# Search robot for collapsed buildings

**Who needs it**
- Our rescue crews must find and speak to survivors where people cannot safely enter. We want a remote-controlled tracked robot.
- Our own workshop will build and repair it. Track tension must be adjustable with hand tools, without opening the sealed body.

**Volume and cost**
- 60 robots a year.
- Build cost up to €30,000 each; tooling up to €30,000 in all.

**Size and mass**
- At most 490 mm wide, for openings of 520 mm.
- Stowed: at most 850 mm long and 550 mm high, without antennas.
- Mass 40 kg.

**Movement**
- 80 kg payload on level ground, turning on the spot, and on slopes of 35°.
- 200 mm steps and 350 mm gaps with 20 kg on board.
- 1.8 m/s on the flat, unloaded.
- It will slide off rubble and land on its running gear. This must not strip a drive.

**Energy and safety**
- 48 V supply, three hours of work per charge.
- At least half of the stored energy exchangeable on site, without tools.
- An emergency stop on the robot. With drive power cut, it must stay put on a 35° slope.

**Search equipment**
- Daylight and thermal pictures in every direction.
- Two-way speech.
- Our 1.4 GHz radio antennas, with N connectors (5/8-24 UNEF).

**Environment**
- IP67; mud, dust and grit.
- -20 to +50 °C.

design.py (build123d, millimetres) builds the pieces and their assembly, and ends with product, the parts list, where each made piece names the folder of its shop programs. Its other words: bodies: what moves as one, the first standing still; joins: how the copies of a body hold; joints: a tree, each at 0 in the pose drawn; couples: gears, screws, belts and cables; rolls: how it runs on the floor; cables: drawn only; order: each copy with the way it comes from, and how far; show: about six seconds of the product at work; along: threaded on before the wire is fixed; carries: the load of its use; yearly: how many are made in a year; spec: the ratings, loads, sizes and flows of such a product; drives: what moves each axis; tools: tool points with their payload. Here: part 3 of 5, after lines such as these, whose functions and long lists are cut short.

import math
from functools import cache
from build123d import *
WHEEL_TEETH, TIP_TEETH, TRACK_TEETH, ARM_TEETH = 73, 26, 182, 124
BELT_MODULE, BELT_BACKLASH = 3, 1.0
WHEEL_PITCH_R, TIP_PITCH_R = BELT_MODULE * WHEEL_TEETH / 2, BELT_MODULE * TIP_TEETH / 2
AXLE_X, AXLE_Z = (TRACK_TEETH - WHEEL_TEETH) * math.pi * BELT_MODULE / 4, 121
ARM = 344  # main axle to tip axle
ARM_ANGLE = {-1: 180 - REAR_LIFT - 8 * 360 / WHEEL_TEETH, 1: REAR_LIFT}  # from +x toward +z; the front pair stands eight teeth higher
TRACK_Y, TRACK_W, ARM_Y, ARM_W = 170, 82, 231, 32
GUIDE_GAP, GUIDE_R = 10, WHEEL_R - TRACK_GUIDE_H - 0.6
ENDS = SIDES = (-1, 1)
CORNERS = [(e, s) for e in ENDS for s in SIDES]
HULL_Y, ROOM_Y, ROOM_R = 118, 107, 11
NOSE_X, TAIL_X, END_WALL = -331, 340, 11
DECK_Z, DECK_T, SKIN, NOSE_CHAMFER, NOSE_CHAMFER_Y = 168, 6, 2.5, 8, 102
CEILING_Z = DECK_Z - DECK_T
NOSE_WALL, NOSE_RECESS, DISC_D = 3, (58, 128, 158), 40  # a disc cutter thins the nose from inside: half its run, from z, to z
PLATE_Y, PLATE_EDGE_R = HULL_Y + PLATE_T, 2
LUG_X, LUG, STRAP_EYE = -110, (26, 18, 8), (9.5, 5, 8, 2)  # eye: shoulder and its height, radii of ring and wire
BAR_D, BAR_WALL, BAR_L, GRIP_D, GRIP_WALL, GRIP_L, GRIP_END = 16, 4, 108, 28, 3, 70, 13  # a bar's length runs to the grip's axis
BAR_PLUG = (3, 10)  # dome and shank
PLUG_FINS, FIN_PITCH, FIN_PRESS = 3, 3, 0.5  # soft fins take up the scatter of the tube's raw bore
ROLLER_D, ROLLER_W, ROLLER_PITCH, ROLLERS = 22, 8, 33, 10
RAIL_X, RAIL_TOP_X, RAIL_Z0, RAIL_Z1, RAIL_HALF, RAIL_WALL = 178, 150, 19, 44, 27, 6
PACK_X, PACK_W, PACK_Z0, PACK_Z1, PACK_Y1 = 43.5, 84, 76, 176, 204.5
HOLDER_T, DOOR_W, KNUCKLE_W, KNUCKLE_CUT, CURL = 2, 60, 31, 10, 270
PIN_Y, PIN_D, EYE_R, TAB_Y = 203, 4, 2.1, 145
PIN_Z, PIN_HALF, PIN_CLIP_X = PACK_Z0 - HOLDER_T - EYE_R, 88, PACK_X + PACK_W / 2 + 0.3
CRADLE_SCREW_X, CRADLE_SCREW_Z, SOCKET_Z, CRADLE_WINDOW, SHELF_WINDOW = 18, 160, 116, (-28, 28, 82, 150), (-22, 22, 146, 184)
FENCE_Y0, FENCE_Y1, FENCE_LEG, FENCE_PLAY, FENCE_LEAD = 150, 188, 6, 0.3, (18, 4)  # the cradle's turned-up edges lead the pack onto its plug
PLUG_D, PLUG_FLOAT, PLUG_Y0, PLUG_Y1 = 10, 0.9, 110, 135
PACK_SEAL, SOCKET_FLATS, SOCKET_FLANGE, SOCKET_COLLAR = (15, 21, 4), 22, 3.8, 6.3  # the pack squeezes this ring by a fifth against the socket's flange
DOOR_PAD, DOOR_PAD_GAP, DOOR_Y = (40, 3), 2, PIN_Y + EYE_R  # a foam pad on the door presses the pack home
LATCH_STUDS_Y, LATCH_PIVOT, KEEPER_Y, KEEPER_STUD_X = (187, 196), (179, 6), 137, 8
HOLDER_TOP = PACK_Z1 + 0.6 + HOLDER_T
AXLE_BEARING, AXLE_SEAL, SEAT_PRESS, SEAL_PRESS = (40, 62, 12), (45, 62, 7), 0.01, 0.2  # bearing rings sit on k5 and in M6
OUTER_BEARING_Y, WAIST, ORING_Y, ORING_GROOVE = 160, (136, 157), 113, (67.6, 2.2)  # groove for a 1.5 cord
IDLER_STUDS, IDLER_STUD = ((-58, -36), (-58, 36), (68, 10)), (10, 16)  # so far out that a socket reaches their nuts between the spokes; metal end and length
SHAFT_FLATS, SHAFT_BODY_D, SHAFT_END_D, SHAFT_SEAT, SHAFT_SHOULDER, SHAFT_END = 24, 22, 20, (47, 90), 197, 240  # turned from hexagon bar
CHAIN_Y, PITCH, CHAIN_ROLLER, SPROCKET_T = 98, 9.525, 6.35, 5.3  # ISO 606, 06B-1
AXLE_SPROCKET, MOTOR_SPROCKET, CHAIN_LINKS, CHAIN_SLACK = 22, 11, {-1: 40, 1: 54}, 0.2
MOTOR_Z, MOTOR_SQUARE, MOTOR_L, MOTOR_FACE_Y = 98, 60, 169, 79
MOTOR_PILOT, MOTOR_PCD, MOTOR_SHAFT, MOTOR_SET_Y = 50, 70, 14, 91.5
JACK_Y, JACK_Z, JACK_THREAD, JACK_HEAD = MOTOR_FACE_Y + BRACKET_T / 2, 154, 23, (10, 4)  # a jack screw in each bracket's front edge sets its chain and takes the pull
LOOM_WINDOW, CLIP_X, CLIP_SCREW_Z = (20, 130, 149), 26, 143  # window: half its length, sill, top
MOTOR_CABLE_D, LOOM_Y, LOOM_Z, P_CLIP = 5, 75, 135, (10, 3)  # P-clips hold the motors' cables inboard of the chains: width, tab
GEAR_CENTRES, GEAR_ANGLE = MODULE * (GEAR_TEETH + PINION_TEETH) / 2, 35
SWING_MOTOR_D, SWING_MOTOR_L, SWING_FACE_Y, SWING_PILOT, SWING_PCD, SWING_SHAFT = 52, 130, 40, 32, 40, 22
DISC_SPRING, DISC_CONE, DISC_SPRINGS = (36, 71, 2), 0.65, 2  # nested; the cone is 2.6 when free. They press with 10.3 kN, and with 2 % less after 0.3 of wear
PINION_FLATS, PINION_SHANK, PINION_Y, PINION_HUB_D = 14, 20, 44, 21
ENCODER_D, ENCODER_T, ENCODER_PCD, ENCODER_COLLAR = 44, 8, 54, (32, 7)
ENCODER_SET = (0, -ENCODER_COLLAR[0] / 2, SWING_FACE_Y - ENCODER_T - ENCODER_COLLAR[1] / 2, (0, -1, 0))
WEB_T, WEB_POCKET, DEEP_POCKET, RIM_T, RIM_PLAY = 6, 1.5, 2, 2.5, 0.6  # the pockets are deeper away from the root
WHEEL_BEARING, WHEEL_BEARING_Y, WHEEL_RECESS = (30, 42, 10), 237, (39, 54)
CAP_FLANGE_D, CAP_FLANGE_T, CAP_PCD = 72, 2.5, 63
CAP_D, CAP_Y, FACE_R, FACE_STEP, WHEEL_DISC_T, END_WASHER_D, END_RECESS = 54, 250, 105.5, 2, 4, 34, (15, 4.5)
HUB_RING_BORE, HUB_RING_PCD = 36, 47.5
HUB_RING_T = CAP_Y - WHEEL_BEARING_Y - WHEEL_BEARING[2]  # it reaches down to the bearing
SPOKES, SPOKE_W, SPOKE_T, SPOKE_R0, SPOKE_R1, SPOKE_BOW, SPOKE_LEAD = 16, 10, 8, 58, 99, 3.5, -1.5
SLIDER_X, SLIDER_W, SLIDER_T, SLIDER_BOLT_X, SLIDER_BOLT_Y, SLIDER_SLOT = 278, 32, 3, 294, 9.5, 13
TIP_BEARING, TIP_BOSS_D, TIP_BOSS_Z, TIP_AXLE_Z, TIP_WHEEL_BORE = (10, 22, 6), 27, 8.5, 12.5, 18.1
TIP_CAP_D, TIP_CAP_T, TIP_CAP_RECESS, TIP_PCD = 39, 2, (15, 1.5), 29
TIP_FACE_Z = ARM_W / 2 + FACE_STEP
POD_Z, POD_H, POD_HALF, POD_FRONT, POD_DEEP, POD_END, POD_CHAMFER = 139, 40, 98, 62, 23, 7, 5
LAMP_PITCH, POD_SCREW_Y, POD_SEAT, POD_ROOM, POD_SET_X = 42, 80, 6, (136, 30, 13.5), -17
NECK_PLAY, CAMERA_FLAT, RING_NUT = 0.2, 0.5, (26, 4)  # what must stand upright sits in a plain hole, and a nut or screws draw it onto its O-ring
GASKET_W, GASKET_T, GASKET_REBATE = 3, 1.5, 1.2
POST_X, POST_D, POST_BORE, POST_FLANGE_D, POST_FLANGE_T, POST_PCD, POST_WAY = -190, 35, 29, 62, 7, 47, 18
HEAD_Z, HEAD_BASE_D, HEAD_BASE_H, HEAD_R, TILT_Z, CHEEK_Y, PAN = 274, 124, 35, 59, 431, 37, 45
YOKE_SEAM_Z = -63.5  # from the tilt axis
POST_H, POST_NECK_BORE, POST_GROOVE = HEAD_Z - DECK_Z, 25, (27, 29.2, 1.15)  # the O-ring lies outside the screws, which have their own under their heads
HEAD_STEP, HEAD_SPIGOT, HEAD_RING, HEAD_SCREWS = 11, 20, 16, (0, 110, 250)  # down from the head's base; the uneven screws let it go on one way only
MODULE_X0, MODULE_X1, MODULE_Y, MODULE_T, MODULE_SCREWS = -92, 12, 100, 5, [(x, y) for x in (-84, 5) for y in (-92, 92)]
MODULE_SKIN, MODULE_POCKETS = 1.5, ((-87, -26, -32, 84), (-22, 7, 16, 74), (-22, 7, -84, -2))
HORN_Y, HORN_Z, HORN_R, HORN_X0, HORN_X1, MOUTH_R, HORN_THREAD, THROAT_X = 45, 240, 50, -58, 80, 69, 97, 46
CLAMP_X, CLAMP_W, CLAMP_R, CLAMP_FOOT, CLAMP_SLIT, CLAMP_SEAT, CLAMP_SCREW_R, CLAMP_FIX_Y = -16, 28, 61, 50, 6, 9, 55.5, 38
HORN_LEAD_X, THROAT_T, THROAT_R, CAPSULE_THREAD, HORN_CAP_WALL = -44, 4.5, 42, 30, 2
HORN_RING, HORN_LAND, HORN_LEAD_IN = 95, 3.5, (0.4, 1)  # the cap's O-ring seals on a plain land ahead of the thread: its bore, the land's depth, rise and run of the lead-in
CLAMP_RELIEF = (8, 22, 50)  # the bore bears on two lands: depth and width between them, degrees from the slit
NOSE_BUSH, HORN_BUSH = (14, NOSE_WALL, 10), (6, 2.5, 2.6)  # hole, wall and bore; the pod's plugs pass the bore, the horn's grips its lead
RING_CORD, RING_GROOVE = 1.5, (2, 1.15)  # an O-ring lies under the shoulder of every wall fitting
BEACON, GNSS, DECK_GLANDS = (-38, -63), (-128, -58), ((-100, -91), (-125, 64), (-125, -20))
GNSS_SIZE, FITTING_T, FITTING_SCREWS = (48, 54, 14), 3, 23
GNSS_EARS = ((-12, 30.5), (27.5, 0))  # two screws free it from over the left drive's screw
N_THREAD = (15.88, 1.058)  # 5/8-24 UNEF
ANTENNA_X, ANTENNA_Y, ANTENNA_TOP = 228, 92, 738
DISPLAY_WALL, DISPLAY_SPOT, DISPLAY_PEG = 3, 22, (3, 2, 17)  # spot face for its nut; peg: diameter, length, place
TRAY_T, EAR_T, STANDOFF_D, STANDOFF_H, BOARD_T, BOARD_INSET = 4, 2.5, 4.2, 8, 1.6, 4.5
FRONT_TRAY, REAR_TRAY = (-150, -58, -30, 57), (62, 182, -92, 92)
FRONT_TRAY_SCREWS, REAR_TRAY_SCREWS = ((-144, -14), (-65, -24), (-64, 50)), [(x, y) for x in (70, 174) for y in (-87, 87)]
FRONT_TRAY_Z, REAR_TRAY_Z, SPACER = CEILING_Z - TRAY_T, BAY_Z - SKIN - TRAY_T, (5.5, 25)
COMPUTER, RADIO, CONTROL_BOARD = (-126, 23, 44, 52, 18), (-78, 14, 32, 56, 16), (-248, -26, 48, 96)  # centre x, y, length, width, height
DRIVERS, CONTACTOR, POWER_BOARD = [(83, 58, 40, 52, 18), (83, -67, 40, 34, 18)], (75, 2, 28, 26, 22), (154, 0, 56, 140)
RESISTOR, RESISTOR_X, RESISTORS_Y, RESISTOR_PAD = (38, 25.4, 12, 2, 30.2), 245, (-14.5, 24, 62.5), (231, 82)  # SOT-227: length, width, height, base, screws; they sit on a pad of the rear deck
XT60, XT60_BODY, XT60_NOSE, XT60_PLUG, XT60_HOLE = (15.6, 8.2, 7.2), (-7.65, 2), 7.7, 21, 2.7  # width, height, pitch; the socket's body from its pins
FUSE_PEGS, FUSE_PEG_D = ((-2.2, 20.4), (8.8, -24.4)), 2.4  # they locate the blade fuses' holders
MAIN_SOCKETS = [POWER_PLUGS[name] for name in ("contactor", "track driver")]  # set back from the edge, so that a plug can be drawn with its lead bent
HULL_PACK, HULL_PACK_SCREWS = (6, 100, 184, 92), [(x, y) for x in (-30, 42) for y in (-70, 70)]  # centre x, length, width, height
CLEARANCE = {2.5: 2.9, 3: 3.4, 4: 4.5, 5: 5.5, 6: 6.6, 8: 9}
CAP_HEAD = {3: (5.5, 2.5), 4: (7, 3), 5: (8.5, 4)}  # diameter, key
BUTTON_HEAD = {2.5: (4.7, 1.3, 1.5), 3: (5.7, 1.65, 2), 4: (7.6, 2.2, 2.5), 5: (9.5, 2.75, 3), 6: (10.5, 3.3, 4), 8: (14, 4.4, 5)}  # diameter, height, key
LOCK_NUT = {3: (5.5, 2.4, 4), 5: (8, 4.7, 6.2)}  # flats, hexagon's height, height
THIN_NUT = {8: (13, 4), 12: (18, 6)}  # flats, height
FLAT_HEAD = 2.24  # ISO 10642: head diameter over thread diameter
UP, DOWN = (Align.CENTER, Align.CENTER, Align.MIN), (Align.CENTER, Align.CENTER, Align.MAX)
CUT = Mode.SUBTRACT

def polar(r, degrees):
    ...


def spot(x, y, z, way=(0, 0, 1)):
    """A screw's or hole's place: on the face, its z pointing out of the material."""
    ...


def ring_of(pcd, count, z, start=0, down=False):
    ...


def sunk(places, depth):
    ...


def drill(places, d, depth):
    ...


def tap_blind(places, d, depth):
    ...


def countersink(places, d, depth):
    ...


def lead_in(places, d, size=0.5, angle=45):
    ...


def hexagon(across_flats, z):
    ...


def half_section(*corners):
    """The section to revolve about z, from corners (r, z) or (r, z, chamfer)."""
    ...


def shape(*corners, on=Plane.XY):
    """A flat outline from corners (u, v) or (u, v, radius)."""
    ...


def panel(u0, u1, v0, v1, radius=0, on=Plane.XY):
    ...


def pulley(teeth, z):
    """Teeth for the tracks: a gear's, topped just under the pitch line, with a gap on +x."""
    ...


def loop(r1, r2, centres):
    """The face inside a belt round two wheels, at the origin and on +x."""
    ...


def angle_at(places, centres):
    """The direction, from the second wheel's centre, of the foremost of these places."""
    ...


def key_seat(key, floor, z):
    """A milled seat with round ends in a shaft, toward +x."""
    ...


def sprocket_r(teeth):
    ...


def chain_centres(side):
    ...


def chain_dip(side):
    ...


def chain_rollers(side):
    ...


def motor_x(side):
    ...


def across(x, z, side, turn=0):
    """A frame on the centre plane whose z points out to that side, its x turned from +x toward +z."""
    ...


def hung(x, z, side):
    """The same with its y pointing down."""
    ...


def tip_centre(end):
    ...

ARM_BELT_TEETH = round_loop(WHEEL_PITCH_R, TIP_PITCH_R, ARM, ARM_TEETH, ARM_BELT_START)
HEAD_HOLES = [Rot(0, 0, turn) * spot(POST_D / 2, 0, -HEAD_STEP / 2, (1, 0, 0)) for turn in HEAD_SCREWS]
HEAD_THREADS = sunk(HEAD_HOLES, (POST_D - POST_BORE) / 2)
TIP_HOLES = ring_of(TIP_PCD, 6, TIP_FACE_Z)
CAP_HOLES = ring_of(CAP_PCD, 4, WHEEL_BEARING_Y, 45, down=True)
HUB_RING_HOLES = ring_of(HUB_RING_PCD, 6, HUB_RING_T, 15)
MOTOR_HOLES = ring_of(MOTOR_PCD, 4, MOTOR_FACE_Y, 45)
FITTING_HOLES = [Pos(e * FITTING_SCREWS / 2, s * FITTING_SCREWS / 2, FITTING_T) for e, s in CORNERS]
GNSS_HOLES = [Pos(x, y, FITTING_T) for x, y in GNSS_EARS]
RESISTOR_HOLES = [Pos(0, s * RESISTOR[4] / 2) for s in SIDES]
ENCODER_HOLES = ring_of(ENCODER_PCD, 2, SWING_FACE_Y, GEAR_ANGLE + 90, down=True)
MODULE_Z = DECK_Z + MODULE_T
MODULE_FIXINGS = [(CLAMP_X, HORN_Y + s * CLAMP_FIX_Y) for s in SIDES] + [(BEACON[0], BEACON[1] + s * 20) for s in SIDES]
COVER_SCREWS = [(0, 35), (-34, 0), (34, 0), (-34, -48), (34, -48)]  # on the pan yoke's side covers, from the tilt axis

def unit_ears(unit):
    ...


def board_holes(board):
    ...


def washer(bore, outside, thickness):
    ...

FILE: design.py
@cache
def make_flipper_wheel():
    y0, y1, disc = ARM_Y + GUIDE_GAP / 2, ARM_Y + ARM_W / 2, ARM_Y + ARM_W / 2 + FACE_STEP - WHEEL_DISC_T
    with BuildPart() as wheel:
        extrude(pulley(WHEEL_TEETH, y0), y1 - y0, dir=(0, 0, 1))
        revolve(half_section((0, y1), (FACE_R, y1), (FACE_R, y1 + FACE_STEP, 1), (0, y1 + FACE_STEP)), Axis.Z)
        with BuildSketch() as spoke:
            SlotArc(Edge.make_three_point_arc(polar(SPOKE_R0 - 4, -1), polar((SPOKE_R0 + SPOKE_R1) / 2, SPOKE_BOW), polar(SPOKE_R1 + 3, SPOKE_LEAD)), SPOKE_W)
        with BuildSketch(Plane.XY.offset(y0)) as windows:
            Circle(SPOKE_R1)
            Circle(SPOKE_R0, mode=CUT)
            with PolarLocations(0, SPOKES):
                add(spoke.sketch, mode=CUT)
            fillet([v for v in windows.vertices() if abs(v.Y) > 1e-6], 3.2)
        extrude(amount=ARM_W, mode=CUT)
        back = y1 + FACE_STEP - SPOKE_T
        revolve(half_section((WHEEL_RECESS[0], y0), (SPOKE_R1, y0), (SPOKE_R1, back), (WHEEL_RECESS[1], back), (WHEEL_RECESS[1], disc), (WHEEL_RECESS[0], disc)), Axis.Z, mode=CUT)
        drill([Pos(0, 0, CAP_Y)], CAP_D + 0.1, ARM_W)
        drill([Pos(0, 0, WHEEL_BEARING_Y)], CAP_FLANGE_D + 0.4, CAP_FLANGE_T)
        tap_blind(CAP_HOLES, 3, 8.5)
    return wheel.part


def make_wheel_hub():
    """Its lip lies behind the bearing, so the end washer keeps the wheel on."""
    back, seat, lip = WHEEL_BEARING_Y - CAP_FLANGE_T, (WHEEL_BEARING[1] - SEAT_PRESS) / 2, WHEEL_BEARING_Y
    with BuildPart() as hub:
        revolve(half_section((seat - 2, back), (CAP_FLANGE_D / 2, back), (CAP_FLANGE_D / 2, lip), (CAP_D / 2, lip), (CAP_D / 2, CAP_Y - HUB_RING_T, 0.5),
                             (seat, CAP_Y - HUB_RING_T, 0.5), (seat, lip), (seat - 2, lip)), Axis.Z)
        countersink(sunk(CAP_HOLES, -CAP_FLANGE_T), 3, CAP_FLANGE_T)
        tap_blind(sunk(HUB_RING_HOLES, 2 * HUB_RING_T - CAP_Y), 2.5, 6.2)
    return hub.part


def make_hub_ring():
    """Covers the wheel's bearing and bears on its outer ring, so that a push from the side cannot move the wheel onto the flipper plate."""
    with BuildPart() as ring:
        add(washer(HUB_RING_BORE, CAP_D, HUB_RING_T))
        countersink(HUB_RING_HOLES, 2.5, HUB_RING_T)
    return ring.part


def make_end_washer():
    face, r, rim = WHEEL_BEARING_Y + WHEEL_BEARING[2], SHAFT_END_D / 2 - 0.05, END_WASHER_D / 2
    with BuildPart() as disc:
        revolve(half_section((CLEARANCE[8] / 2, SHAFT_END + 1), (r, SHAFT_END + 1, 0.5), (r, face), (rim, face), (rim, CAP_Y - 0.2, 0.5),
                             (rim - 2.5, CAP_Y - 0.2), (rim - 2.5, CAP_Y - 1.4), (END_RECESS[0] / 2, CAP_Y - 1.4), (END_RECESS[0] / 2, CAP_Y - END_RECESS[1]), (CLEARANCE[8] / 2, CAP_Y - END_RECESS[1])), Axis.Z)
    return disc.part


def make_tip_slider():
    """Origin on the tip axle, in the middle of the web."""
    z0, back = WEB_T / 2 - WEB_POCKET, SLIDER_X - ARM
    with BuildPart() as slider:
        with BuildSketch(Plane.XY.offset(z0)):
            add(panel(back, 0, -SLIDER_W / 2, SLIDER_W / 2, 3) + panel(-10, 0, -SLIDER_W / 2, SLIDER_W / 2))
            Circle(SLIDER_W / 2)
            with Locations(*[(SLIDER_BOLT_X - ARM - 2, s * SLIDER_BOLT_Y) for s in SIDES]):
                SlotCenterToCenter(SLIDER_SLOT, CLEARANCE[5], mode=CUT)
        extrude(amount=SLIDER_T)
        extrude(panel(back + 4, -24, -4.5, 4.5, 2.5, Plane.XY.offset(z0 + SLIDER_T)), -SLIDER_T / 2, mode=CUT)
        with Locations((0, 0, z0)):
            Cylinder(TIP_BOSS_D / 2, TIP_BOSS_Z - z0, align=UP)
            Cylinder((TIP_BEARING[1] - SEAT_PRESS) / 2, TIP_BEARING[2], align=UP, mode=CUT)
        lead_in([spot(0, 0, z0, (0, 0, -1))], TIP_BEARING[1] - SEAT_PRESS)
        drill([Pos(0, 0, TIP_BOSS_Z)], TIP_BEARING[1] - 3, TIP_BOSS_Z)
    return slider.part


def make_tip_axle():
    collar = WEB_T / 2 - WEB_POCKET
    half = [(6.5, collar), (TIP_BEARING[0] / 2, collar), (TIP_BEARING[0] / 2, TIP_AXLE_Z, 0.5), (2.5, TIP_AXLE_Z)]
    with BuildPart() as pin:
        revolve(half_section(*half, *[(c[0], -c[1], *c[2:]) for c in half[::-1]]), Axis.Z)
    return pin.part


def make_tip_wheel():
    z0, z1, root = GUIDE_GAP / 2, ARM_W / 2, TIP_PITCH_R - 1.25 * BELT_MODULE - 0.25
    with BuildPart() as wheel:
        extrude(pulley(TIP_TEETH, z0), z1 - z0, dir=(0, 0, 1))
        revolve(half_section((0, z1), (root, z1), (root, TIP_FACE_Z, 1), (0, TIP_FACE_Z)), Axis.Z)
        revolve(half_section((0, z0), (30, z0), (30, TIP_BOSS_Z + 0.5), (TIP_WHEEL_BORE / 2, TIP_BOSS_Z + 0.5), (TIP_WHEEL_BORE / 2, TIP_FACE_Z - TIP_CAP_T), (TIP_CAP_D / 2 + 0.2, TIP_FACE_Z - TIP_CAP_T),
                             (TIP_CAP_D / 2 + 0.2, TIP_FACE_Z), (0, TIP_FACE_Z)), Axis.Z, mode=CUT)
        drill(TIP_HOLES, 3, TIP_FACE_Z)
    return wheel.part


def make_tip_cap():
    ring, bore, under = WEB_T / 2 - WEB_POCKET + TIP_BEARING[2], TIP_BEARING[0] / 2 + 0.02, TIP_FACE_Z - TIP_CAP_T
    recess, floor, pilot, step = TIP_CAP_RECESS[0] / 2, TIP_FACE_Z - TIP_CAP_RECESS[1], TIP_WHEEL_BORE / 2 - 0.05, TIP_BOSS_Z + 0.5
    with BuildPart() as cap:
        revolve(half_section((bore, ring), (6.75, ring, 0.3), (6.75, step), (pilot, step, 0.5), (pilot, under), (TIP_CAP_D / 2, under), (TIP_CAP_D / 2, TIP_FACE_Z, 0.5),
                             (recess, TIP_FACE_Z), (recess, floor), (CLEARANCE[5] / 2, floor), (CLEARANCE[5] / 2, TIP_AXLE_Z + 0.5), (bore, TIP_AXLE_Z + 0.5)), Axis.Z)
        countersink(TIP_HOLES, 3, TIP_CAP_T)
    return cap.part


# ================================================================ deck equipment
def pod_opening(more, on=Plane.XY):
    u, v = POD_ROOM[0] / 2 + more, POD_ROOM[1] / 2 + more
    return panel(-u, u, -v, v, 6.5 + more, on)


def make_nose_pod():
    """Origin in the middle of its back; it faces -x."""
    half = [(0, POD_HALF), (-POD_END, POD_HALF), (-POD_DEEP, POD_FRONT)]
    with BuildPart() as pod:
        extrude(shape(*half, *[(x, -y) for x, y in half[::-1]]), POD_H / 2, both=True)
        for z in SIDES:
            for (x0, y0), (x1, y1) in (((-POD_END, POD_HALF), (-POD_DEEP, POD_FRONT)), ((-POD_DEEP, -POD_FRONT), (-POD_END, -POD_HALF))):
                along = Vector(x1 - x0, y1 - y0).normalized()
                facet = Plane((x0, y0, z * POD_H / 2), x_dir=(-along.Y, along.X, 0), z_dir=along)
                extrude(shape((-1, -z * (POD_CHAMFER + 1)), (POD_CHAMFER + 1, z), (-1, z), on=facet), 2 * POD_HALF, both=True, mode=CUT)
        extrude(pod_opening(0, Plane.YZ), -POD_ROOM[2], mode=CUT)
        extrude(pod_opening(GASKET_W + 0.2, Plane.YZ), -GASKET_REBATE, mode=CUT)
        front = lambda y: spot(-POD_DEEP, y, 0, (-1, 0, 0))
        drill([front(s * LAMP_PITCH) for s in SIDES], 20, POD_DEEP)
        drill([front(0)], 20 + NECK_PLAY, POD_DEEP)
        drill([front(s * POD_SCREW_Y) for s in SIDES], 8, POD_DEEP - POD_SEAT)
        drill([front(s * POD_SCREW_Y) for s in SIDES], CLEARANCE[4], POD_DEEP)
        drill([Pos(POD_SET_X, 0, POD_H / 2)], 4, POD_H / 2)  # a set screw on its flat keeps the camera upright
    return pod.part


def make_pod_gasket():
    with BuildPart() as gasket:
        extrude(pod_opening(GASKET_W), GASKET_T)
        extrude(pod_opening(0), GASKET_T, mode=CUT)
    return gasket.part


def make_camera_post():
    top, bore, neck, (inner, outer, depth) = POST_H, POST_BORE / 2, POST_NECK_BORE / 2, POST_GROOVE
    step, end = top - HEAD_STEP - 0.5, top - HEAD_SPIGOT - 1
    with BuildPart() as post:
        revolve(half_section((bore, 0, 0.5), (inner, 0), (inner, depth), (outer, depth), (outer, 0), (POST_FLANGE_D / 2, 0, 0.5), (POST_FLANGE_D / 2, POST_FLANGE_T, 1), (POST_D / 2, POST_FLANGE_T, 1),
                             (POST_D / 2, top, 0.5), (bore, top, 0.5), (bore, step), (neck + 1, step), (neck, step - 2), (neck, end), (bore, end)), Axis.Z)
        drill(ring_of(POST_PCD, 4, POST_FLANGE_T, 45), CLEARANCE[4], POST_FLANGE_T)
        countersink([Pos(0, 0, top) * hole for hole in HEAD_HOLES], 4, POST_D / 2)
    return post.part


def make_module_plate():
    with BuildPart() as plate:
        extrude(panel(MODULE_X0, MODULE_X1, -MODULE_Y, MODULE_Y, 6), MODULE_T)
        for pocket in MODULE_POCKETS:
            extrude(panel(*pocket, 6.5), MODULE_T - MODULE_SKIN, mode=CUT)
        drill([Pos(x, y, MODULE_T) for x, y in MODULE_SCREWS], CLEARANCE[4], MODULE_T)
        countersink([spot(x, y, 0, (0, 0, -1)) for x, y in MODULE_FIXINGS], 4, MODULE_T)
    return plate.part


def make_horn_clamp():
    """x across the robot, y up, z along the horn."""
    floor = MODULE_Z - HORN_Z
    with BuildPart() as clamp:
        with BuildSketch() as outline:
            Circle(CLAMP_R)
            Polygon((-CLAMP_FOOT, floor), (CLAMP_FOOT, floor), (CLAMP_FOOT, floor + 8), (CLAMP_FOOT - 14, floor + 22), (14 - CLAMP_FOOT, floor + 22), (-CLAMP_FOOT, floor + 8), align=None)
            fillet([v for v in outline.vertices() if floor + 9 < v.Y < -1], 6.5)
            Circle(HORN_R + 0.05, mode=CUT)
            with Locations((0, CLAMP_R)):
                Rectangle(CLAMP_SLIT, CLAMP_R, mode=CUT)
        extrude(amount=CLAMP_W / 2, both=True)
        depth, width, spare = CLAMP_RELIEF
        with BuildSketch():
            SlotArc(Edge.make_three_point_arc(*[polar(HORN_R + depth - DISC_D / 2, 90 + turn) for turn in (spare, 180, -spare)]), DISC_D)
        extrude(amount=width / 2, both=True, mode=CUT)
        head = spot(-CLAMP_SEAT, CLAMP_SCREW_R, 0, (-1, 0, 0))
        with BuildSketch(Plane.YZ.offset(-CLAMP_SEAT)) as seat, Locations((CLAMP_SCREW_R + 10, 0)):
            SlotCenterToCenter(20, 8)
        extrude(seat.sketch, -CLAMP_R, mode=CUT)
        drill([head], CLEARANCE[4], CLAMP_SEAT)
        tap_blind([spot(CLAMP_SLIT / 2, CLAMP_SCREW_R, 0, (-1, 0, 0))], 4, 9.5)
        tap_blind([spot(s * CLAMP_FIX_Y, floor, 0, (0, -1, 0)) for s in SIDES], 4, 8.5)
    return clamp.part


def make_horn():
    """z runs along the horn, toward its mouth; y is up."""
    inside, neck, land, (rise, run) = HORN_THREAD / 2, 40, HORN_RING / 2 + RING_GROOVE[1], HORN_LEAD_IN
    with BuildPart() as horn:
        with BuildSketch(Plane.XZ):
            with BuildLine():
                Polyline((MOUTH_R - 3, HORN_X1), (MOUTH_R - 0.8, HORN_X1), (MOUTH_R, HORN_X1 - 0.8), (MOUTH_R, HORN_X1 - 4))
                RadiusArc((MOUTH_R, HORN_X1 - 4), (HORN_R, neck), -60)
                Polyline((HORN_R, neck), (HORN_R, HORN_X0 + 0.5), (HORN_R - 0.5, HORN_X0), (land + rise, HORN_X0), (land, HORN_X0 + run), (land, HORN_X0 + HORN_LAND),
                         (inside, HORN_X0 + HORN_LAND), (inside, HORN_X0 + 8.5), (inside - 0.5, HORN_X0 + 8.5), (inside - 0.5, THROAT_X - THROAT_T),
                         (CAPSULE_THREAD / 2, THROAT_X - THROAT_T), (CAPSULE_THREAD / 2, THROAT_X), (THROAT_R, THROAT_X))
                RadiusArc((THROAT_R, THROAT_X), (MOUTH_R - 3, HORN_X1), -80)
            make_face()
        revolve(axis=Axis.Z)
        drill([spot(0, -HORN_R, HORN_LEAD_X, (0, -1, 0))], HORN_BUSH[0], 5)  # for the lead
    return horn.part


def make_horn_cap():
    thread, inside, floor = HORN_THREAD / 2, HORN_THREAD / 2 - 0.5 - HORN_CAP_WALL, HORN_X0 - 24 + HORN_CAP_WALL
    near = HORN_X0 + HORN_LEAD_IN[1]
    groove = (thread, near), (HORN_RING / 2, near), (HORN_RING / 2, near + RING_GROOVE[0]), (thread, near + RING_GROOVE[0])
    with BuildPart() as cap:
        revolve(half_section((0, HORN_X0 - 24), (30, HORN_X0 - 24), (HORN_R - 0.5, HORN_X0 - 10), (HORN_R - 0.5, HORN_X0), (thread, HORN_X0), *groove,
                             (thread, HORN_X0 + 8, 0.6), (inside, HORN_X0 + 8), (inside, HORN_X0 - 10), (29, floor), (0, floor)), Axis.Z)
    return cap.part


# ================================================================ electrics
def tray(outline, fixings, hole, units):
    with BuildPart() as plate:
        extrude(panel(*outline, 4), TRAY_T)
        drill([Pos(x, y, TRAY_T) for x, y in fixings], hole, TRAY_T)
        drill([Pos(x, y, TRAY_T) for unit in units for x, y in unit_ears(unit)], 3, TRAY_T)
    return plate.part


def make_front_tray():
    with BuildPart() as plate:
        add(tray(FRONT_TRAY, FRONT_TRAY_SCREWS, CLEARANCE[4], (COMPUTER, RADIO)))
        drill([Pos(*DECK_GLANDS[2], TRAY_T)], 11, TRAY_T)
    return plate.part


def make_rear_tray():
    x, y, length, width = POWER_BOARD
    with BuildPart() as plate:
        add(tray(REAR_TRAY, REAR_TRAY_SCREWS, 4, (*DRIVERS, CONTACTOR)))
        drill([Pos(u, v, TRAY_T) for u, v in board_holes(POWER_BOARD)], STANDOFF_D, TRAY_T)
        extrude(panel(DRIVERS[0][0] + DRIVERS[0][2] / 2 + 2, x + length / 2 - 6, y - width / 2 + 11, y + width / 2 - 11, 4), TRAY_T, mode=CUT)
    return plate.part


def bare_board(board):
    x, y, length, width = board
    with BuildPart() as laminate:
        extrude(panel(-length / 2, length / 2, -width / 2, width / 2), BOARD_T)
        drill([Pos(u - x, v - y, BOARD_T) for u, v in board_holes(board)], 3.2, BOARD_T)
    return laminate.part


def make_control_board():
    return bare_board(CONTROL_BOARD)


def make_power_board():
    with BuildPart() as board:
        add(bare_board(POWER_BOARD))
        drill([Pos(u, -v, BOARD_T) for u, v in FUSE_PEGS], FUSE_PEG_D, BOARD_T)
        drill([Pos(u, -v - pin, BOARD_T) for u, v in MAIN_SOCKETS for pin in (0, XT60[2])], XT60_HOLE, BOARD_T)
    return board.part


# ================================================================ bought parts
def turned(*corners):
    with BuildPart() as part:
        revolve(half_section(*corners), Axis.Z)
    return part.part


@cache
def make_cap_screw(d, length):
    head, key = CAP_HEAD[d]
    with BuildPart() as screw:
        revolve(half_section((0, -length), (d / 2, -length, 0.12 * d), (d / 2, 0), (head / 2, 0), (head / 2, d, 0.1 * d), (0, d)), Axis.Z)
        extrude(hexagon(key, d), -0.55 * d, mode=CUT)
    return screw.part


@cache
def make_button_screw(d, length):
    head, height, key = BUTTON_HEAD[d]
    with BuildPart() as screw:
        with BuildSketch(Plane.XZ):
            with BuildLine():
                Polyline((0.2 * head, height), (0, height), (0, -length), (0.38 * d, -length), (d / 2, 0.12 * d - length), (d / 2, 0), (head / 2, 0), (head / 2, 0.15 * height))
                SagittaArc((head / 2, 0.15 * height), (0.2 * head, height), -0.04 * head)
            make_face()
        revolve(axis=Axis.Z)
        extrude(hexagon(key, height), -0.6 * height, mode=CUT)
    return screw.part


@cache
def make_flat_screw(d, length):
    with BuildPart() as screw:
        revolve(half_section((0, -length), (d / 2, -length, 0.1 * d), (d / 2, (1 - FLAT_HEAD) * d / 2), (FLAT_HEAD * d / 2, 0), (0, 0)), Axis.Z)
        extrude(hexagon(BUTTON_HEAD[d][2], 0), -0.44 * d, mode=CUT)
    return screw.part


@cache
def make_set_screw(d, length):
    with BuildPart() as screw:
        revolve(half_section((0, -length), (d / 2, -length, 0.12 * d), (d / 2, 0), (0, 0)), Axis.Z)
        extrude(hexagon(d / 2, 0), -0.45 * d, mode=CUT)
    return screw.part


def make_jack_screw(length):
    with BuildPart() as screw:
        extrude(hexagon(JACK_HEAD[0], 0), JACK_HEAD[1])
        add(turned((0, -length), (3, -length, 0.6), (3, 0), (0, 0)))
    return screw.part


def make_idler_stud():
    return turned((0, -IDLER_STUD[0]), (2.5, -IDLER_STUD[0], 0.6), (2.5, IDLER_STUD[1], 0.6), (0, IDLER_STUD[1]))


def make_thin_nut(d):
    flats, height = THIN_NUT[d]
    with BuildPart() as nut:
        extrude(hexagon(flats, 0), height)
        drill([Pos(0, 0, height)], d, height)
    return nut.part


def make_cable_clip():
    """On the inner face of a motor bracket."""
    (width, tab), r = P_CLIP, MOTOR_FACE_Y - LOOM_Y
    with BuildPart() as clip:
        with BuildSketch(Plane.YZ):
            add(panel(MOTOR_Z - CLIP_SCREW_Z - 4, MOTOR_Z - LOOM_Z, MOTOR_FACE_Y - tab, MOTOR_FACE_Y))
            with Locations((MOTOR_Z - LOOM_Z, LOOM_Y)):
                Circle(r)
                Circle(MOTOR_CABLE_D / 2, mode=CUT)
        extrude(amount=width / 2, both=True)
        drill([Pos(0, MOTOR_Z - CLIP_SCREW_Z, MOTOR_FACE_Y)], CLEARANCE[3], tab)
    return clip.part


def make_bar_plug():
    (dome, shank), r = BAR_PLUG, BAR_D / 2 - BAR_WALL
    with BuildPart() as plug:
        revolve(half_section((0, 0), (r - 3, 0), (r - 3, -shank), (r - 1, -shank, 0.6), (r - 1, 0), (BAR_D / 2, 0), (BAR_D / 2, dome), (0, dome)), Axis.Z)
        fillet(plug.faces().sort_by(Axis.Z)[-1].edges(), dome - 0.5)
        for z in range(-PLUG_FINS * FIN_PITCH, 0, FIN_PITCH):
            revolve(half_section((r - 1, z), (r + FIN_PRESS / 2, z + 1), (r + FIN_PRESS / 2, z + 2), (r - 1, z + 2)), Axis.Z)
    return plug.part


def make_spacer():
    flats, length = SPACER
    with BuildPart() as spacer:
        extrude(hexagon(flats, 0), length)
        drill([Pos(0, 0, length)], 3, length)
    return spacer.part


def make_lock_nut(d):
    flats, body, height = LOCK_NUT[d]
    with BuildPart() as nut:
        extrude(hexagon(flats, 0), body)
        revolve(half_section((0, body), (0.47 * flats, body), (0.47 * flats, height, 0.5), (0, height)), Axis.Z)
        drill([Pos(0, 0, height)], d, height)
    return nut.part


def bearing_rings(size, share=0.32):
    bore, outside, width = size
    split = (bore + share * (outside - bore)) / 2
    return (turned((bore / 2, 0, 0.3), (split, 0), (split, width), (bore / 2, width, 0.3)),
            turned((split + 0.1, 0), (outside / 2, 0, 0.3), (outside / 2, width, 0.3), (split + 0.1, width)))


def make_lip_seal(size):
    """Its open side looks out, so that water presses the lip on."""
    r, outside, width = (size[0] - SEAL_PRESS) / 2, (size[1] + SEAL_PRESS) / 2, size[2]
    return turned((r + 0.8, 0.3), (outside - 2, 0.3), (outside - 2, 0), (outside, 0, 0.3), (outside, width, 0.3), (outside - 1, width), (outside - 1, 1.3), (r + 1.6, 1.3),
                  (r + 1.2, width * 0.8), (r, width * 0.7), (r, width * 0.55))


def make_o_ring(bore, cord):
    with BuildPart() as ring:
        Torus((bore + cord) / 2, cord / 2)
    return ring.part


def make_circlip(bore, outside, thickness, gap=4):
    with BuildPart() as clip:
        add(washer(bore, outside, thickness))
        extrude(panel(-outside, 0, -gap / 2, gap / 2), thickness, mode=CUT)
    return clip.part


def make_key(key):
    with BuildPart() as bar:
        extrude(key_seat(key, 0, 0), key[1])
    return bar.part


def make_chain(side):
    r1, r2, centres = sprocket_r(AXLE_SPROCKET), sprocket_r(MOTOR_SPROCKET), chain_centres(side)
    with BuildPart() as chain:
        for s in SIDES:
            extrude(Pos(0, 0, s * 4.2) * (loop(r1 + 4.1, r2 + 4.1, centres) - loop(r1 - 4.1, r2 - 4.1, centres)), 1.3, both=True)
        with Locations(*chain_rollers(side)):
            Cylinder(CHAIN_ROLLER / 2, 8)
    return chain.part


def make_track_motor():
    tail, half = MOTOR_FACE_Y - MOTOR_L, MOTOR_SQUARE / 2
    with BuildPart() as case:
        for z0, z1, inset, r in ((MOTOR_FACE_Y - 12, MOTOR_FACE_Y, 0, 5), (MOTOR_FACE_Y - 68, MOTOR_FACE_Y - 58, 0, 5), (tail + 42, MOTOR_FACE_Y - 68, 1, 12), (tail, tail + 42, 0, 8)):
            extrude(panel(inset - half, half - inset, inset - half, half - inset, r, Plane.XY.offset(z0)), z1 - z0)  # gearhead flanges, stator, brake and encoder
        revolve(half_section((0, MOTOR_FACE_Y - 60), (half - 1, MOTOR_FACE_Y - 60), (half - 1, MOTOR_FACE_Y), (MOTOR_PILOT / 2 - 0.02, MOTOR_FACE_Y), (MOTOR_PILOT / 2 - 0.02, MOTOR_FACE_Y + 3, 0.5), (0, MOTOR_FACE_Y + 3)), Axis.Z)
        extrude(panel(-8, 8, -half - 10, -half, on=Plane.XY.offset(tail + 2)), 16)  # plug
        drill([Pos(0, 0, MOTOR_FACE_Y + 3)], MOTOR_SHAFT + 0.1, 25)
        drill(MOTOR_HOLES, 5, 11)
    return case.part


def output_shaft(d, z0, z1, key, key_z):
    with BuildPart() as shaft:
        revolve(half_section((0, z0), (d / 2, z0), (d / 2, z1, 0.5), (0, z1)), Axis.Z)
        extrude(key_seat(key, d / 2 - 0.6 * key[1], key_z), key[1])
    return shaft.part


def make_swing_motor():
    """A gearbox 84 long, a flat motor of 28 and a brake of 18."""
    tail, r = SWING_FACE_Y - SWING_MOTOR_L, SWING_MOTOR_D / 2
    with BuildPart() as case:
        revolve(half_section((0, tail), (r - 3, tail, 1), (r - 3, tail + 18), (r - 0.5, tail + 18), (r - 0.5, SWING_FACE_Y - 84), (r, SWING_FACE_Y - 84), (r, SWING_FACE_Y, 1),
                             (SWING_PILOT / 2 - 0.02, SWING_FACE_Y), (SWING_PILOT / 2 - 0.02, SWING_FACE_Y + 3, 0.5), (0, SWING_FACE_Y + 3)), Axis.Z)
        extrude(panel(-7, 7, -r - 7, 5 - r, on=Plane.XY.offset(tail + 3)), 14)  # plug
        drill([Pos(0, 0, SWING_FACE_Y + 3)], SWING_SHAFT + 0.1, 25)
        drill(ring_of(SWING_PCD, 4, SWING_FACE_Y, GEAR_ANGLE + 45), 5, 10)
    return case.part


def make_swing_output():
    with BuildPart() as output:
        revolve(half_section((0, SWING_FACE_Y - 21.9), (SWING_SHAFT / 2, SWING_FACE_Y - 21.9), (SWING_SHAFT / 2, PINION_Y, 0.5), (0, PINION_Y)), Axis.Z)
        extrude(hexagon(PINION_FLATS, PINION_Y), -PINION_SHANK - 1, mode=CUT)
    return output.part


def make_flanged_bush(bore, outside, length, flange, thickness):
    """Its sleeve stands on z = 0, its flange lies under it."""
    r = outside / 2 + SEAT_PRESS
    return turned((bore / 2, -thickness, 0.5), (flange / 2, -thickness), (flange / 2, 0), (r, 0), (r, length, 0.4), (bore / 2, length))


def make_encoder_stator():
    with BuildPart() as stator:
        with BuildSketch(Plane.XY.offset(SWING_FACE_Y)):
            SlotCenterToCenter(ENCODER_PCD, 9, rotation=GEAR_ANGLE + 90)
        extrude(amount=-EAR_T)
        with Locations((0, 0, SWING_FACE_Y)):
            Cylinder(ENCODER_D / 2, ENCODER_T, align=DOWN)
        drill([Pos(0, 0, SWING_FACE_Y)], 32.2, ENCODER_T)
        drill(sunk(ENCODER_HOLES, -EAR_T), CLEARANCE[3], EAR_T)
    return stator.part


def make_encoder_rotor():
    with BuildPart() as rotor:
        with Locations((0, 0, SWING_FACE_Y - 0.3)):
            Cylinder(ENCODER_COLLAR[0] / 2, ENCODER_T + ENCODER_COLLAR[1] - 0.3, align=DOWN)
        drill([Pos(0, 0, SWING_FACE_Y)], SHAFT_BODY_D + 0.04, SWING_FACE_Y)
        drill([spot(*ENCODER_SET)], 3, 6)
    return rotor.part


def make_grommet(hole, wall, bore):
    r = (hole + SEAL_PRESS) / 2
    return turned((bore / 2, -wall), (r, -wall, 0.5), (r, 0), (r + 1, 0), (r + 1, 1, 0.4), (bore / 2, 1))


def make_disc_spring():
    bore, outside, thickness = DISC_SPRING
    under = [(bore / 2, DISC_CONE), (bore / 2 + 0.5, DISC_CONE), (outside / 2 - 0.5, 0), (outside / 2, 0)]
    return turned(*under, *[(r, z + thickness) for r, z in under[::-1]])


def make_slotted_nut(thread, outside, height, slot):
    with BuildPart() as nut:
        add(washer(thread, outside, height))
        with PolarLocations(outside / 2, 4):
            Box(slot, slot, 3 * height, mode=CUT)
    return nut.part


def make_roller():
    r = ROLLER_D / 2
    return turned((0, -RAIL_WALL), (3, -RAIL_WALL, 0.6), (3, 0), (5.5, 0), (5.5, 0.6), (r, 0.6, 0.5), (r, ROLLER_W, 0.5), (r - 2, ROLLER_W), (r - 2, ROLLER_W - 0.6), (6.5, ROLLER_W - 0.6),
                  (6.5, ROLLER_W + 1), (5, ROLLER_W + 2.8), (2.3, ROLLER_W + 3.6), (2.3, ROLLER_W + 1), (0, ROLLER_W + 1))


def make_side_pack():
    back, flank, (run, lead) = PLATE_Y + HOLDER_T, PACK_W / 2 - HOLDER_T - FENCE_PLAY, FENCE_LEAD
    with BuildPart() as pack:
        extrude(panel(back, PACK_Y1, PACK_Z0, PACK_Z1, 2.5, Plane.YZ), PACK_W / 2, both=True)
        chamfer(pack.faces().filter_by(Axis.X).edges(), 1.5)
        extrude(panel(-26, 26, back - 1, back + 3, on=Plane.XY.offset(CRADLE_SCREW_Z - 8)), 30, mode=CUT)
        x0, x1, z0, z1 = CRADLE_WINDOW
        extrude(panel(x0 + 0.4, x1 - 0.4, z0 + 0.4, z1 - 0.4, 5, Plane.XZ.offset(-back)), HOLDER_T)  # sits in the cradle's window and keeps shocks off the socket
        chamfer(pack.faces().sort_by(Axis.Y)[0].edges(), 0.6)
        for s in SIDES:  # rebates for the cradle's fences
            end, foot = FENCE_Y1 + 1, PACK_Z0 + HOLDER_T
            extrude(shape((s * (flank - lead), back), (s * flank, back + run), (s * flank, end), (s * PACK_W, end), (s * PACK_W, back)), foot + FENCE_LEG + 1, mode=CUT)
            extrude(shape((s * (flank - HOLDER_T), PACK_Z0), (s * flank, foot), (s * flank, PACK_Z0), on=Plane.XZ), -end, mode=CUT)
        extrude(panel(-22, 22, PACK_Y1 - 22, PACK_Y1 - 4, 5, Plane.XY.offset(PACK_Z1)), -14, mode=CUT)  # finger grip under the door
        half = DOOR_PAD[0] / 2 + 2
        extrude(panel(-half, half, SOCKET_Z - half, SOCKET_Z + half, 2, Plane.XZ.offset(-DOOR_Y)), DOOR_PAD_GAP, mode=CUT)  # for the door's pad
        mouth = [spot(0, PLATE_Y, SOCKET_Z, (0, -1, 0))]
        drill(mouth, PLUG_D + 2 * PLUG_FLOAT, PLUG_Y1 - PLATE_Y + 0.2)  # its contacts float in this well
        lead_in(mouth, PLUG_D + 2 * PLUG_FLOAT, 1.2)
    return pack.part

def make_battery_socket():
    """Screwed into the hull's wall from outside, its potted lead first; a collar holds the pack's seal."""
    collar, flange = (PACK_SEAL[0] + SEAL_PRESS) / 2, SOCKET_FLATS / 2 - 0.5
    with BuildPart() as socket:
        add(make_panel_fitting(12, HULL_Y - PLUG_Y0, (flange, 0), (flange, 1.5), (collar, 1.5), (collar, SOCKET_COLLAR, 0.4), (PLUG_D / 2, SOCKET_COLLAR), (PLUG_D / 2, PLUG_Y1 - HULL_Y, 0.8), (0, PLUG_Y1 - HULL_Y)))
        extrude(hexagon(SOCKET_FLATS, 1.5), SOCKET_FLANGE - 1.5)
    return socket.part


def make_door_pad():
    with BuildPart() as pad:
        Box(DOOR_PAD[0], *DOOR_PAD, align=UP)
    return pad.part


def latch_pin(d):
    return Pos(0, LATCH_PIVOT[0], HOLDER_TOP + LATCH_PIVOT[1]) * Rot(0, 90, 0) * Pos(0, 0, -7) * turned((0, 0), (d / 2, 0), (d / 2, 14), (0, 14))


def make_latch():
    top, (y, rise) = HOLDER_TOP, LATCH_PIVOT
    with BuildPart() as base:
        extrude(shape((y - 4, top), (y + 4, top), (y + 3, top + rise + 3, 2.5), (y - 3, top + rise + 3, 2.5), on=Plane.YZ), 7, both=True)  # ears
        extrude(panel(-5.6, 5.6, y - 5, y + 5, on=Plane.XY.offset(top)), 2 * rise, mode=CUT)
        extrude(panel(-7, 7, TAB_Y + 8, LATCH_STUDS_Y[1] + 4.5, 3, Plane.XY.offset(top)), 2)
        add(latch_pin(2.6), mode=CUT)
        drill([Pos(0, stud, top + 2) for stud in LATCH_STUDS_Y], CLEARANCE[3], 2)
    return base.part


def make_latch_lever():
    top, (y, rise), hook = HOLDER_TOP, LATCH_PIVOT, KEEPER_Y - 1.5
    with BuildPart() as lever:
        extrude(shape((TAB_Y + 9, top + 2), (TAB_Y + 14, top + 2), (TAB_Y + 15, top + rise - 3), (y + 3, top + rise - 3, 2.9), (y + 3, top + rise + 3, 2.9), (TAB_Y + 9, top + rise + 3, 2), on=Plane.YZ), 5.5, both=True)
        add(latch_pin(2.5))
        extrude(panel(-3.5, 3.5, hook - 2, TAB_Y + 12, 2, Plane.XY.offset(top + 4.5)), 2)  # bail
        extrude(panel(-2, 2, hook, TAB_Y + 7, on=Plane.XY.offset(top + 4.5)), 2, mode=CUT)
    return lever.part


def make_keeper():
    with BuildPart() as keeper:
        extrude(panel(-12, 12, KEEPER_Y - 4.5, KEEPER_Y + 4.5, 2, Plane.XY.offset(HOLDER_TOP)), 2)
        extrude(panel(-1.8, 1.8, KEEPER_Y - 1.5, KEEPER_Y + 2, on=Plane.XY.offset(HOLDER_TOP)), 8)
        drill([Pos(s * KEEPER_STUD_X, KEEPER_Y, HOLDER_TOP + 2) for s in SIDES], CLEARANCE[3], 2)
    return keeper.part


def make_hull_pack():
    """39 cells of 21 x 70 stand in five staggered rows; the BMS and the threaded inserts lie over them."""
    x, length, width, height = HULL_PACK
    with BuildPart() as pack:
        extrude(panel(x - length / 2, x + length / 2, -width / 2, width / 2, 5, Plane.XY.offset(CEILING_Z)), -height)
        drill([Pos(u, v, CEILING_Z) for u, v in HULL_PACK_SCREWS], 5, 12)
    return pack.part


def make_unit(unit):
    """A cased electronic unit with two ears; it hangs under a tray."""
    length, width, height = unit[2:]
    with BuildPart() as case:
        extrude(panel(-length / 2, length / 2, -width / 2, width / 2, 2), -height)
        extrude(panel(-6, 6, -width / 2 - 8, width / 2 + 8, 3), -EAR_T)
        drill([Pos(0, s * (width / 2 + 4)) for s in SIDES], CLEARANCE[3], EAR_T)
        with Locations((0, 0, -height)), GridLocations(6, 0, int(length / 6) - 1, 1):
            Box(2, width - 10, 3, mode=CUT)
    return case.part


def make_resistor():
    length, width, height, base, _ = RESISTOR
    with BuildPart() as case:
        extrude(panel(-width / 2, width / 2, -length / 2, length / 2, 6), base)
        extrude(panel(-width / 2, width / 2, 3 - length / 2, length / 2 - 3, 2), height - 3)
        with GridLocations(13, 15, 2, 2):
            Box(7, 7, height, align=UP)  # terminals
        drill(sunk(RESISTOR_HOLES, -height), 8.2, height - base)
        drill(sunk(RESISTOR_HOLES, -base), 4.3, base)
    return case.part


def xt60_section(inset, x):
    """Across an XT60 that lies under the power board and opens toward -x; the origin is its first pin."""
    width, height, pitch = XT60
    y0, y1, z0, z1, key = (pitch - width) / 2 + inset, (pitch + width) / 2 - inset, inset - height, -inset, 2.5 - inset / 2
    return shape((y0, z0 + key), (y0 + key, z0), (y1, z0), (y1, z1), (y0 + key, z1), (y0, z1 - key), on=Plane.YZ.offset(x))


def make_power_socket():
    with BuildPart() as socket:
        extrude(xt60_section(0, XT60_BODY[0]), XT60_BODY[1] - XT60_BODY[0])
        extrude(xt60_section(0.8, XT60_BODY[0]), -XT60_NOSE)
        with Locations((0, 0), (0, XT60[2])):
            Cylinder(XT60_HOLE / 2 - 0.05, BOARD_T + 1, align=UP)
    return socket.part


def make_power_plug():
    with BuildPart() as plug:
        extrude(xt60_section(0.1, XT60_BODY[0]), -XT60_PLUG)
        extrude(xt60_section(0.8, XT60_BODY[0]), -XT60_NOSE - 0.2, mode=CUT)
    return plug.part


def make_head_base():
    """Its stepped spigot carries an O-ring and ends in the socket for its plug."""
    pilot, nose, half = POST_BORE / 2 - 0.03, POST_NECK_BORE / 2 - 0.05, ORING_GROOVE[1] / 2
    with BuildPart() as base:
        revolve(half_section((pilot, 0), (HEAD_BASE_D / 2, 0, 1), (HEAD_BASE_D / 2, HEAD_BASE_H, 0.6), (20, HEAD_BASE_H), (20, HEAD_BASE_H + 12), (0, HEAD_BASE_H + 12),
                             (0, -HEAD_STEP), (8, -HEAD_STEP), (8, -HEAD_SPIGOT), (nose, -HEAD_SPIGOT, 0.6), (nose, -HEAD_RING - half), (nose - 1.15, -HEAD_RING - half),
                             (nose - 1.15, half - HEAD_RING), (nose, half - HEAD_RING), (nose, -HEAD_STEP), (pilot, -HEAD_STEP, 0.5)), Axis.Z)
        drill(HEAD_THREADS, 4, 7)
    return base.part


def cover_screw_places():
    places = []
    for s in SIDES:
        for x, z in COVER_SCREWS:
            out = Vector(x, s * math.sqrt(HEAD_R**2 - x**2 - max(z, 0) ** 2), max(z, 0))
            places.append(spot(out.X, out.Y, z, out) * Pos(0, 0, -1.2))
    return places


def make_head_yoke():
    """Origin on the tilt axis; the camera looks along -x."""
    foot, sill = HEAD_Z + HEAD_BASE_H + 0.5 - TILT_Z, -HEAD_R + 2
    with BuildPart() as yoke:
        with BuildSketch(Plane.XZ):
            with BuildLine():
                Polyline((0, HEAD_R), (0, foot + 12), (20.1, foot + 12), (20.1, foot), (HEAD_BASE_D / 2 - 0.6, foot), (HEAD_BASE_D / 2, foot + 0.6), (HEAD_BASE_D / 2, foot + 17), (HEAD_R, foot + 20), (HEAD_R, 0))
                RadiusArc((HEAD_R, 0), (0, HEAD_R), -HEAD_R)
            make_face()
        revolve(axis=Axis.Z)
        extrude(shape((-CHEEK_Y, HEAD_R + 1), (-CHEEK_Y, sill + 18), (18 - CHEEK_Y, sill), (CHEEK_Y - 18, sill), (CHEEK_Y, sill + 18), (CHEEK_Y, HEAD_R + 1), on=Plane.YZ), HEAD_R + 1, both=True, mode=CUT)
        with BuildPart(mode=CUT):
            Sphere(HEAD_R + 0.4, rotation=(90, 0, 0))
            Box(3 * HEAD_R, 2 * CHEEK_Y, 3 * HEAD_R, mode=Mode.INTERSECT)
        half, z = math.sqrt(HEAD_R**2 - CHEEK_Y**2), YOKE_SEAM_Z
        with BuildPart(mode=CUT):  # seam round the foot of each side cover
            extrude(panel(-half - 0.4, half + 0.4, z - 0.4, sill + 19, on=Plane.XZ) - panel(0.4 - half, half - 0.4, z + 0.4, 0, on=Plane.XZ), HEAD_R + 1, both=True)
            Cylinder(HEAD_R - 0.6, 3 * HEAD_R, mode=CUT)
        drill([spot(0, s * CHEEK_Y, 0, (0, -s, 0)) for s in SIDES], 20.2, 8)
        drill(sunk(cover_screw_places(), -2), 5.4, 2)
        drill(cover_screw_places(), 2.5, 6)
    return yoke.part


HEAD_WINDOWS = ((-6, 44), (36, 26))  # elevation, diameter: daylight and thermal camera


def window_place(elevation, d):
    return Rot(0, elevation - 90, 0) * Pos(0, 0, math.sqrt(HEAD_R**2 - (d / 2 + 1) ** 2))


def make_head_ball():
    with BuildPart() as ball:
        Sphere(HEAD_R, rotation=(90, 0, 0))
        Box(3 * HEAD_R, 2 * CHEEK_Y - 1, 3 * HEAD_R, mode=Mode.INTERSECT)
        Cylinder(10, 2 * CHEEK_Y + 15, rotation=(90, 0, 0))
        for elevation, d in HEAD_WINDOWS:
            drill(sunk([window_place(elevation, d)], -8), d, 11)
        drill([Rot(0, 42, 0) * Pos(0, s * 24, 58) for s in SIDES], 6, 9)  # screw wells of the ball's halves
    return ball.part


def make_lens(d, thickness):
    return turned((0, -thickness), (d / 2, -thickness), (d / 2, 0), (0, 0))


def make_lamp():
    return make_panel_fitting(20, 14, (12.5, 0), (12.5, 2.5, 0.8), (9.5, 2.5), (9.5, 1.5), (0, 1.5))


def make_nose_camera():
    with BuildPart() as camera:
        add(make_panel_fitting(20, 14, (12.5, 0), (12.5, 2.5, 0.8), (9.5, 2.5), (9.5, 1.5), (3.5, 1.5), (3.5, 0.5), (0, 0.5)))
        with Locations(*ring_of(14.5, 8, 1.5)):
            Cylinder(1.4, 1.6)  # infrared lamps
        extrude(panel(10 - CAMERA_FLAT, 11, -5, 5, on=Plane.XY.offset(-POD_DEEP - POD_SET_X)), 2.5, both=True, mode=CUT)
    return camera.part


def make_panel_fitting(thread, length, *outside):
    """A round part with a neck, length long, for a hole in a wall, and an O-ring's groove in its shoulder; outside is its section from the wall outward."""
    r, (width, depth) = thread / 2, RING_GROOVE
    return turned((0, -length), (r, -length, 0.5), (r, depth), (r + width, depth), (r + width, 0), *outside)


def sealed_neck(thread, length):
    """Gives such a neck to a body that stands on z = 0."""
    r = thread / 2 + RING_GROOVE[0] + 0.5
    drill([Pos(0, 0, 2)], 2 * r, 2)
    add(make_panel_fitting(thread, length, (r, 0), (r, 2), (0, 2)))


def make_fitting_ring(thread):
    return make_o_ring(thread, RING_CORD)


def make_square_fitting(*outside):
    half = FITTING_SCREWS / 2 + 3
    with BuildPart() as fitting:
        extrude(panel(-half, half, -half, half, 3), FITTING_T)
        revolve(half_section((0, 0), (11, 0), *outside), Axis.Z)
        sealed_neck(20, 16)
        drill(FITTING_HOLES, CLEARANCE[2.5], FITTING_T)
    return fitting.part


def make_dust_cap():
    with BuildPart() as cap:
        revolve(half_section((11, 5), (13, 5), (13, 14, 1.5), (5, 14), (5, 15.5, 0.5), (0, 15.5), (0, 12), (11, 12)), Axis.Z)
        with Locations(Pos(-15, 0, 11) * Rot(90, 0, 0)):
            Torus(7, 1)  # tether
        drill([Pos(0, 0, 12)], 22, 12)
    return cap.part


def make_display():
    with BuildPart() as display:
        extrude(panel(-14, 14, -23, 23, 2), 4)
        sealed_neck(8, 10)
        with Locations((0, DISPLAY_PEG[2])):
            Cylinder(DISPLAY_PEG[0] / 2, DISPLAY_PEG[1], align=DOWN)
        extrude(panel(-9, 9, -18, 18, on=Plane.XY.offset(3.4)), 1, mode=CUT)
    return display.part


def make_gnss():
    length, width, height = GNSS_SIZE
    with BuildPart() as puck:
        extrude(panel(-length / 2, length / 2, -width / 2, width / 2, 10), height)
        fillet(puck.faces().sort_by(Axis.Z)[-1].edges(), 4)
        with BuildSketch(), Locations(*GNSS_EARS):
            RectangleRounded(9, 9, 1)
        extrude(amount=FITTING_T)
        drill(GNSS_HOLES, CLEARANCE[2.5], FITTING_T)
    return puck.part


def make_deck_gland():
    """A panel socket with its lead's plug screwed on."""
    with BuildPart() as gland:
        add(make_panel_fitting(8, 11, (6.5, 0), (6.5, 2), (4.5, 2), (4.5, 12, 1), (0, 12)))
        extrude(hexagon(11, 2), 3)
    return gland.part


def make_strap_eye():
    shoulder, height, ring, wire = STRAP_EYE
    with BuildPart() as eye:
        revolve(half_section((0, -12), (2.5, -12), (2.5, 0), (shoulder / 2, 0), (shoulder / 2, height, 0.5), (0, height)), Axis.Z)
        with Locations((0, 0, height + ring - 0.5)):
            Torus(ring, wire, rotation=(0, -90, 0))
    return eye.part


def make_beacon_base():
    with BuildPart() as base:
        revolve(half_section((0, 0), (35, 0), (35, 24, 1), (0, 24)), Axis.Z)
        drill([spot(0, y - BEACON[1], 0, (0, 0, -1)) for x, y in MODULE_FIXINGS[2:]], 4, 10)
    return base.part


def make_beacon_lens():
    return turned((30, 24), (34, 24), (33.5, 36), (32.5, 37), (32, 53, 3), (0, 54), (0, 51), (29, 50))


def make_antenna_socket():  # N bulkhead, 5/8-24 UNEF
    with BuildPart() as socket:
        add(make_panel_fitting(N_THREAD[0], 10, (11, 0), (11, 2), (N_THREAD[0] / 2, 2), (N_THREAD[0] / 2, 18), (0, 18)))
        extrude(hexagon(19, 2), 6)
    return socket.part


def make_antenna():
    top = ANTENNA_TOP - DECK_Z
    coils = [(r, 46 + 4 * k + dz) for k in range(11) for r, dz in ((7, 0), (8, 1), (8, 3))]  # spring foot
    return turned((7.94, 8), (9.5, 8, 0.5), (9.5, 40), (7, 44), *coils, (7, 90), (8.5, 92), (8.5, 106), (7.5, 106), (7.5, 108), (8.8, 108), (8.8, top - 18), (10, top - 18), (10, top, 2),
                  (0, top), (0, 19), (7.94, 19))


def make_capsule():
    with BuildPart() as capsule:
        add(make_panel_fitting(CAPSULE_THREAD, 14, (20, 0), (22, 4), (22, 28), (20, 29), (20, 37, 3), (14, 37), (14, 35), (3, 35), (3, 37, 0.8), (0, 37)))
        drill(ring_of(18, 8, 35), 2.5, 2)
    return capsule.part


# ================================================================ assembly
WHEELS = [across(e * AXLE_X, AXLE_Z, s, 90 + 90 * e) for e, s in CORNERS]  # front left, front right, rear left, rear right
ARMS = [across(e * AXLE_X, AXLE_Z, s, ARM_ANGLE[e]) for e, s in CORNERS]
SHAFTS = [across(e * AXLE_X, AXLE_Z, -e, ARM_ANGLE[e]) for e in ENDS]
SWINGS = [hung(e * AXLE_X, AXLE_Z, -e) for e in ENDS]
MOTORS = [hung(motor_x(s), MOTOR_Z, s) for s in SIDES]
SPROCKETS = [across(motor_x(s), MOTOR_Z, s, -chain_dip(s) - angle_at(chain_rollers(s), chain_centres(s))) for s in SIDES]
CHAINS = [Pos(0, s * CHAIN_Y) * across(-AXLE_X, AXLE_Z, 1, -chain_dip(s)) for s in SIDES]
ARM_BELTS = [Pos(0, s * ARM_Y) * across(e * AXLE_X, AXLE_Z, -e, ARM_ANGLE[e]) for e, s in CORNERS]
TIP_TURN = angle_at(ARM_BELT_TEETH, ARM)
SLIDERS = [Pos(0, s * ARM_Y) * across(*tip_centre(e), face, ARM_ANGLE[e]) for e, s in CORNERS for face in (s, -s)]  # outer, inner
TIPS = [Pos(0, s * ARM_Y) * across(*tip_centre(e), face, ARM_ANGLE[e] + e * TIP_TURN) for e, s in CORNERS for face in (s, -s)]
HALVES = [Rot(0, 0, 90 - 90 * s) for s in SIDES]  # turn what is drawn for the right side to either side
BAYS = [half * Pos(e * PACK_X, 0) for half in HALVES for e in ENDS]
PINS = [half * Plane((0, PIN_Y, PIN_Z), x_dir=(0, 1, 0), z_dir=(1, 0, 0)).location for half in HALVES]
YOKE = Pos(POST_X, 0, TILT_Z) * Rot(0, 0, PAN)
HORN = Plane((0, HORN_Y, HORN_Z), x_dir=(0, 1, 0), z_dir=(1, 0, 0)).location
POD_FRONT_X = NOSE_X - POD_DEEP
STUDS = [Pos(0, y) for y in LATCH_STUDS_Y] + [Pos(s * KEEPER_STUD_X, KEEPER_Y) for s in SIDES]
TRACKS = [Pos(0, s * TRACK_Y) * across(-AXLE_X, AXLE_Z, 1) for s in SIDES]
FLIP = Rot(180, 0, 0)
HUNG_UNITS = [(u, FRONT_TRAY_Z) for u in (COMPUTER, RADIO)] + [(u, REAR_TRAY_Z) for u in (*DRIVERS, CONTACTOR)]
CONTROL_Z, POWER_Z = CEILING_Z - SPACER[1], REAR_TRAY_Z + TRAY_T - STANDOFF_H - BOARD_T  # the faces that carry the parts; the control board's looks up
IDLERS = [across(AXLE_X, AXLE_Z, s) for s in SIDES]
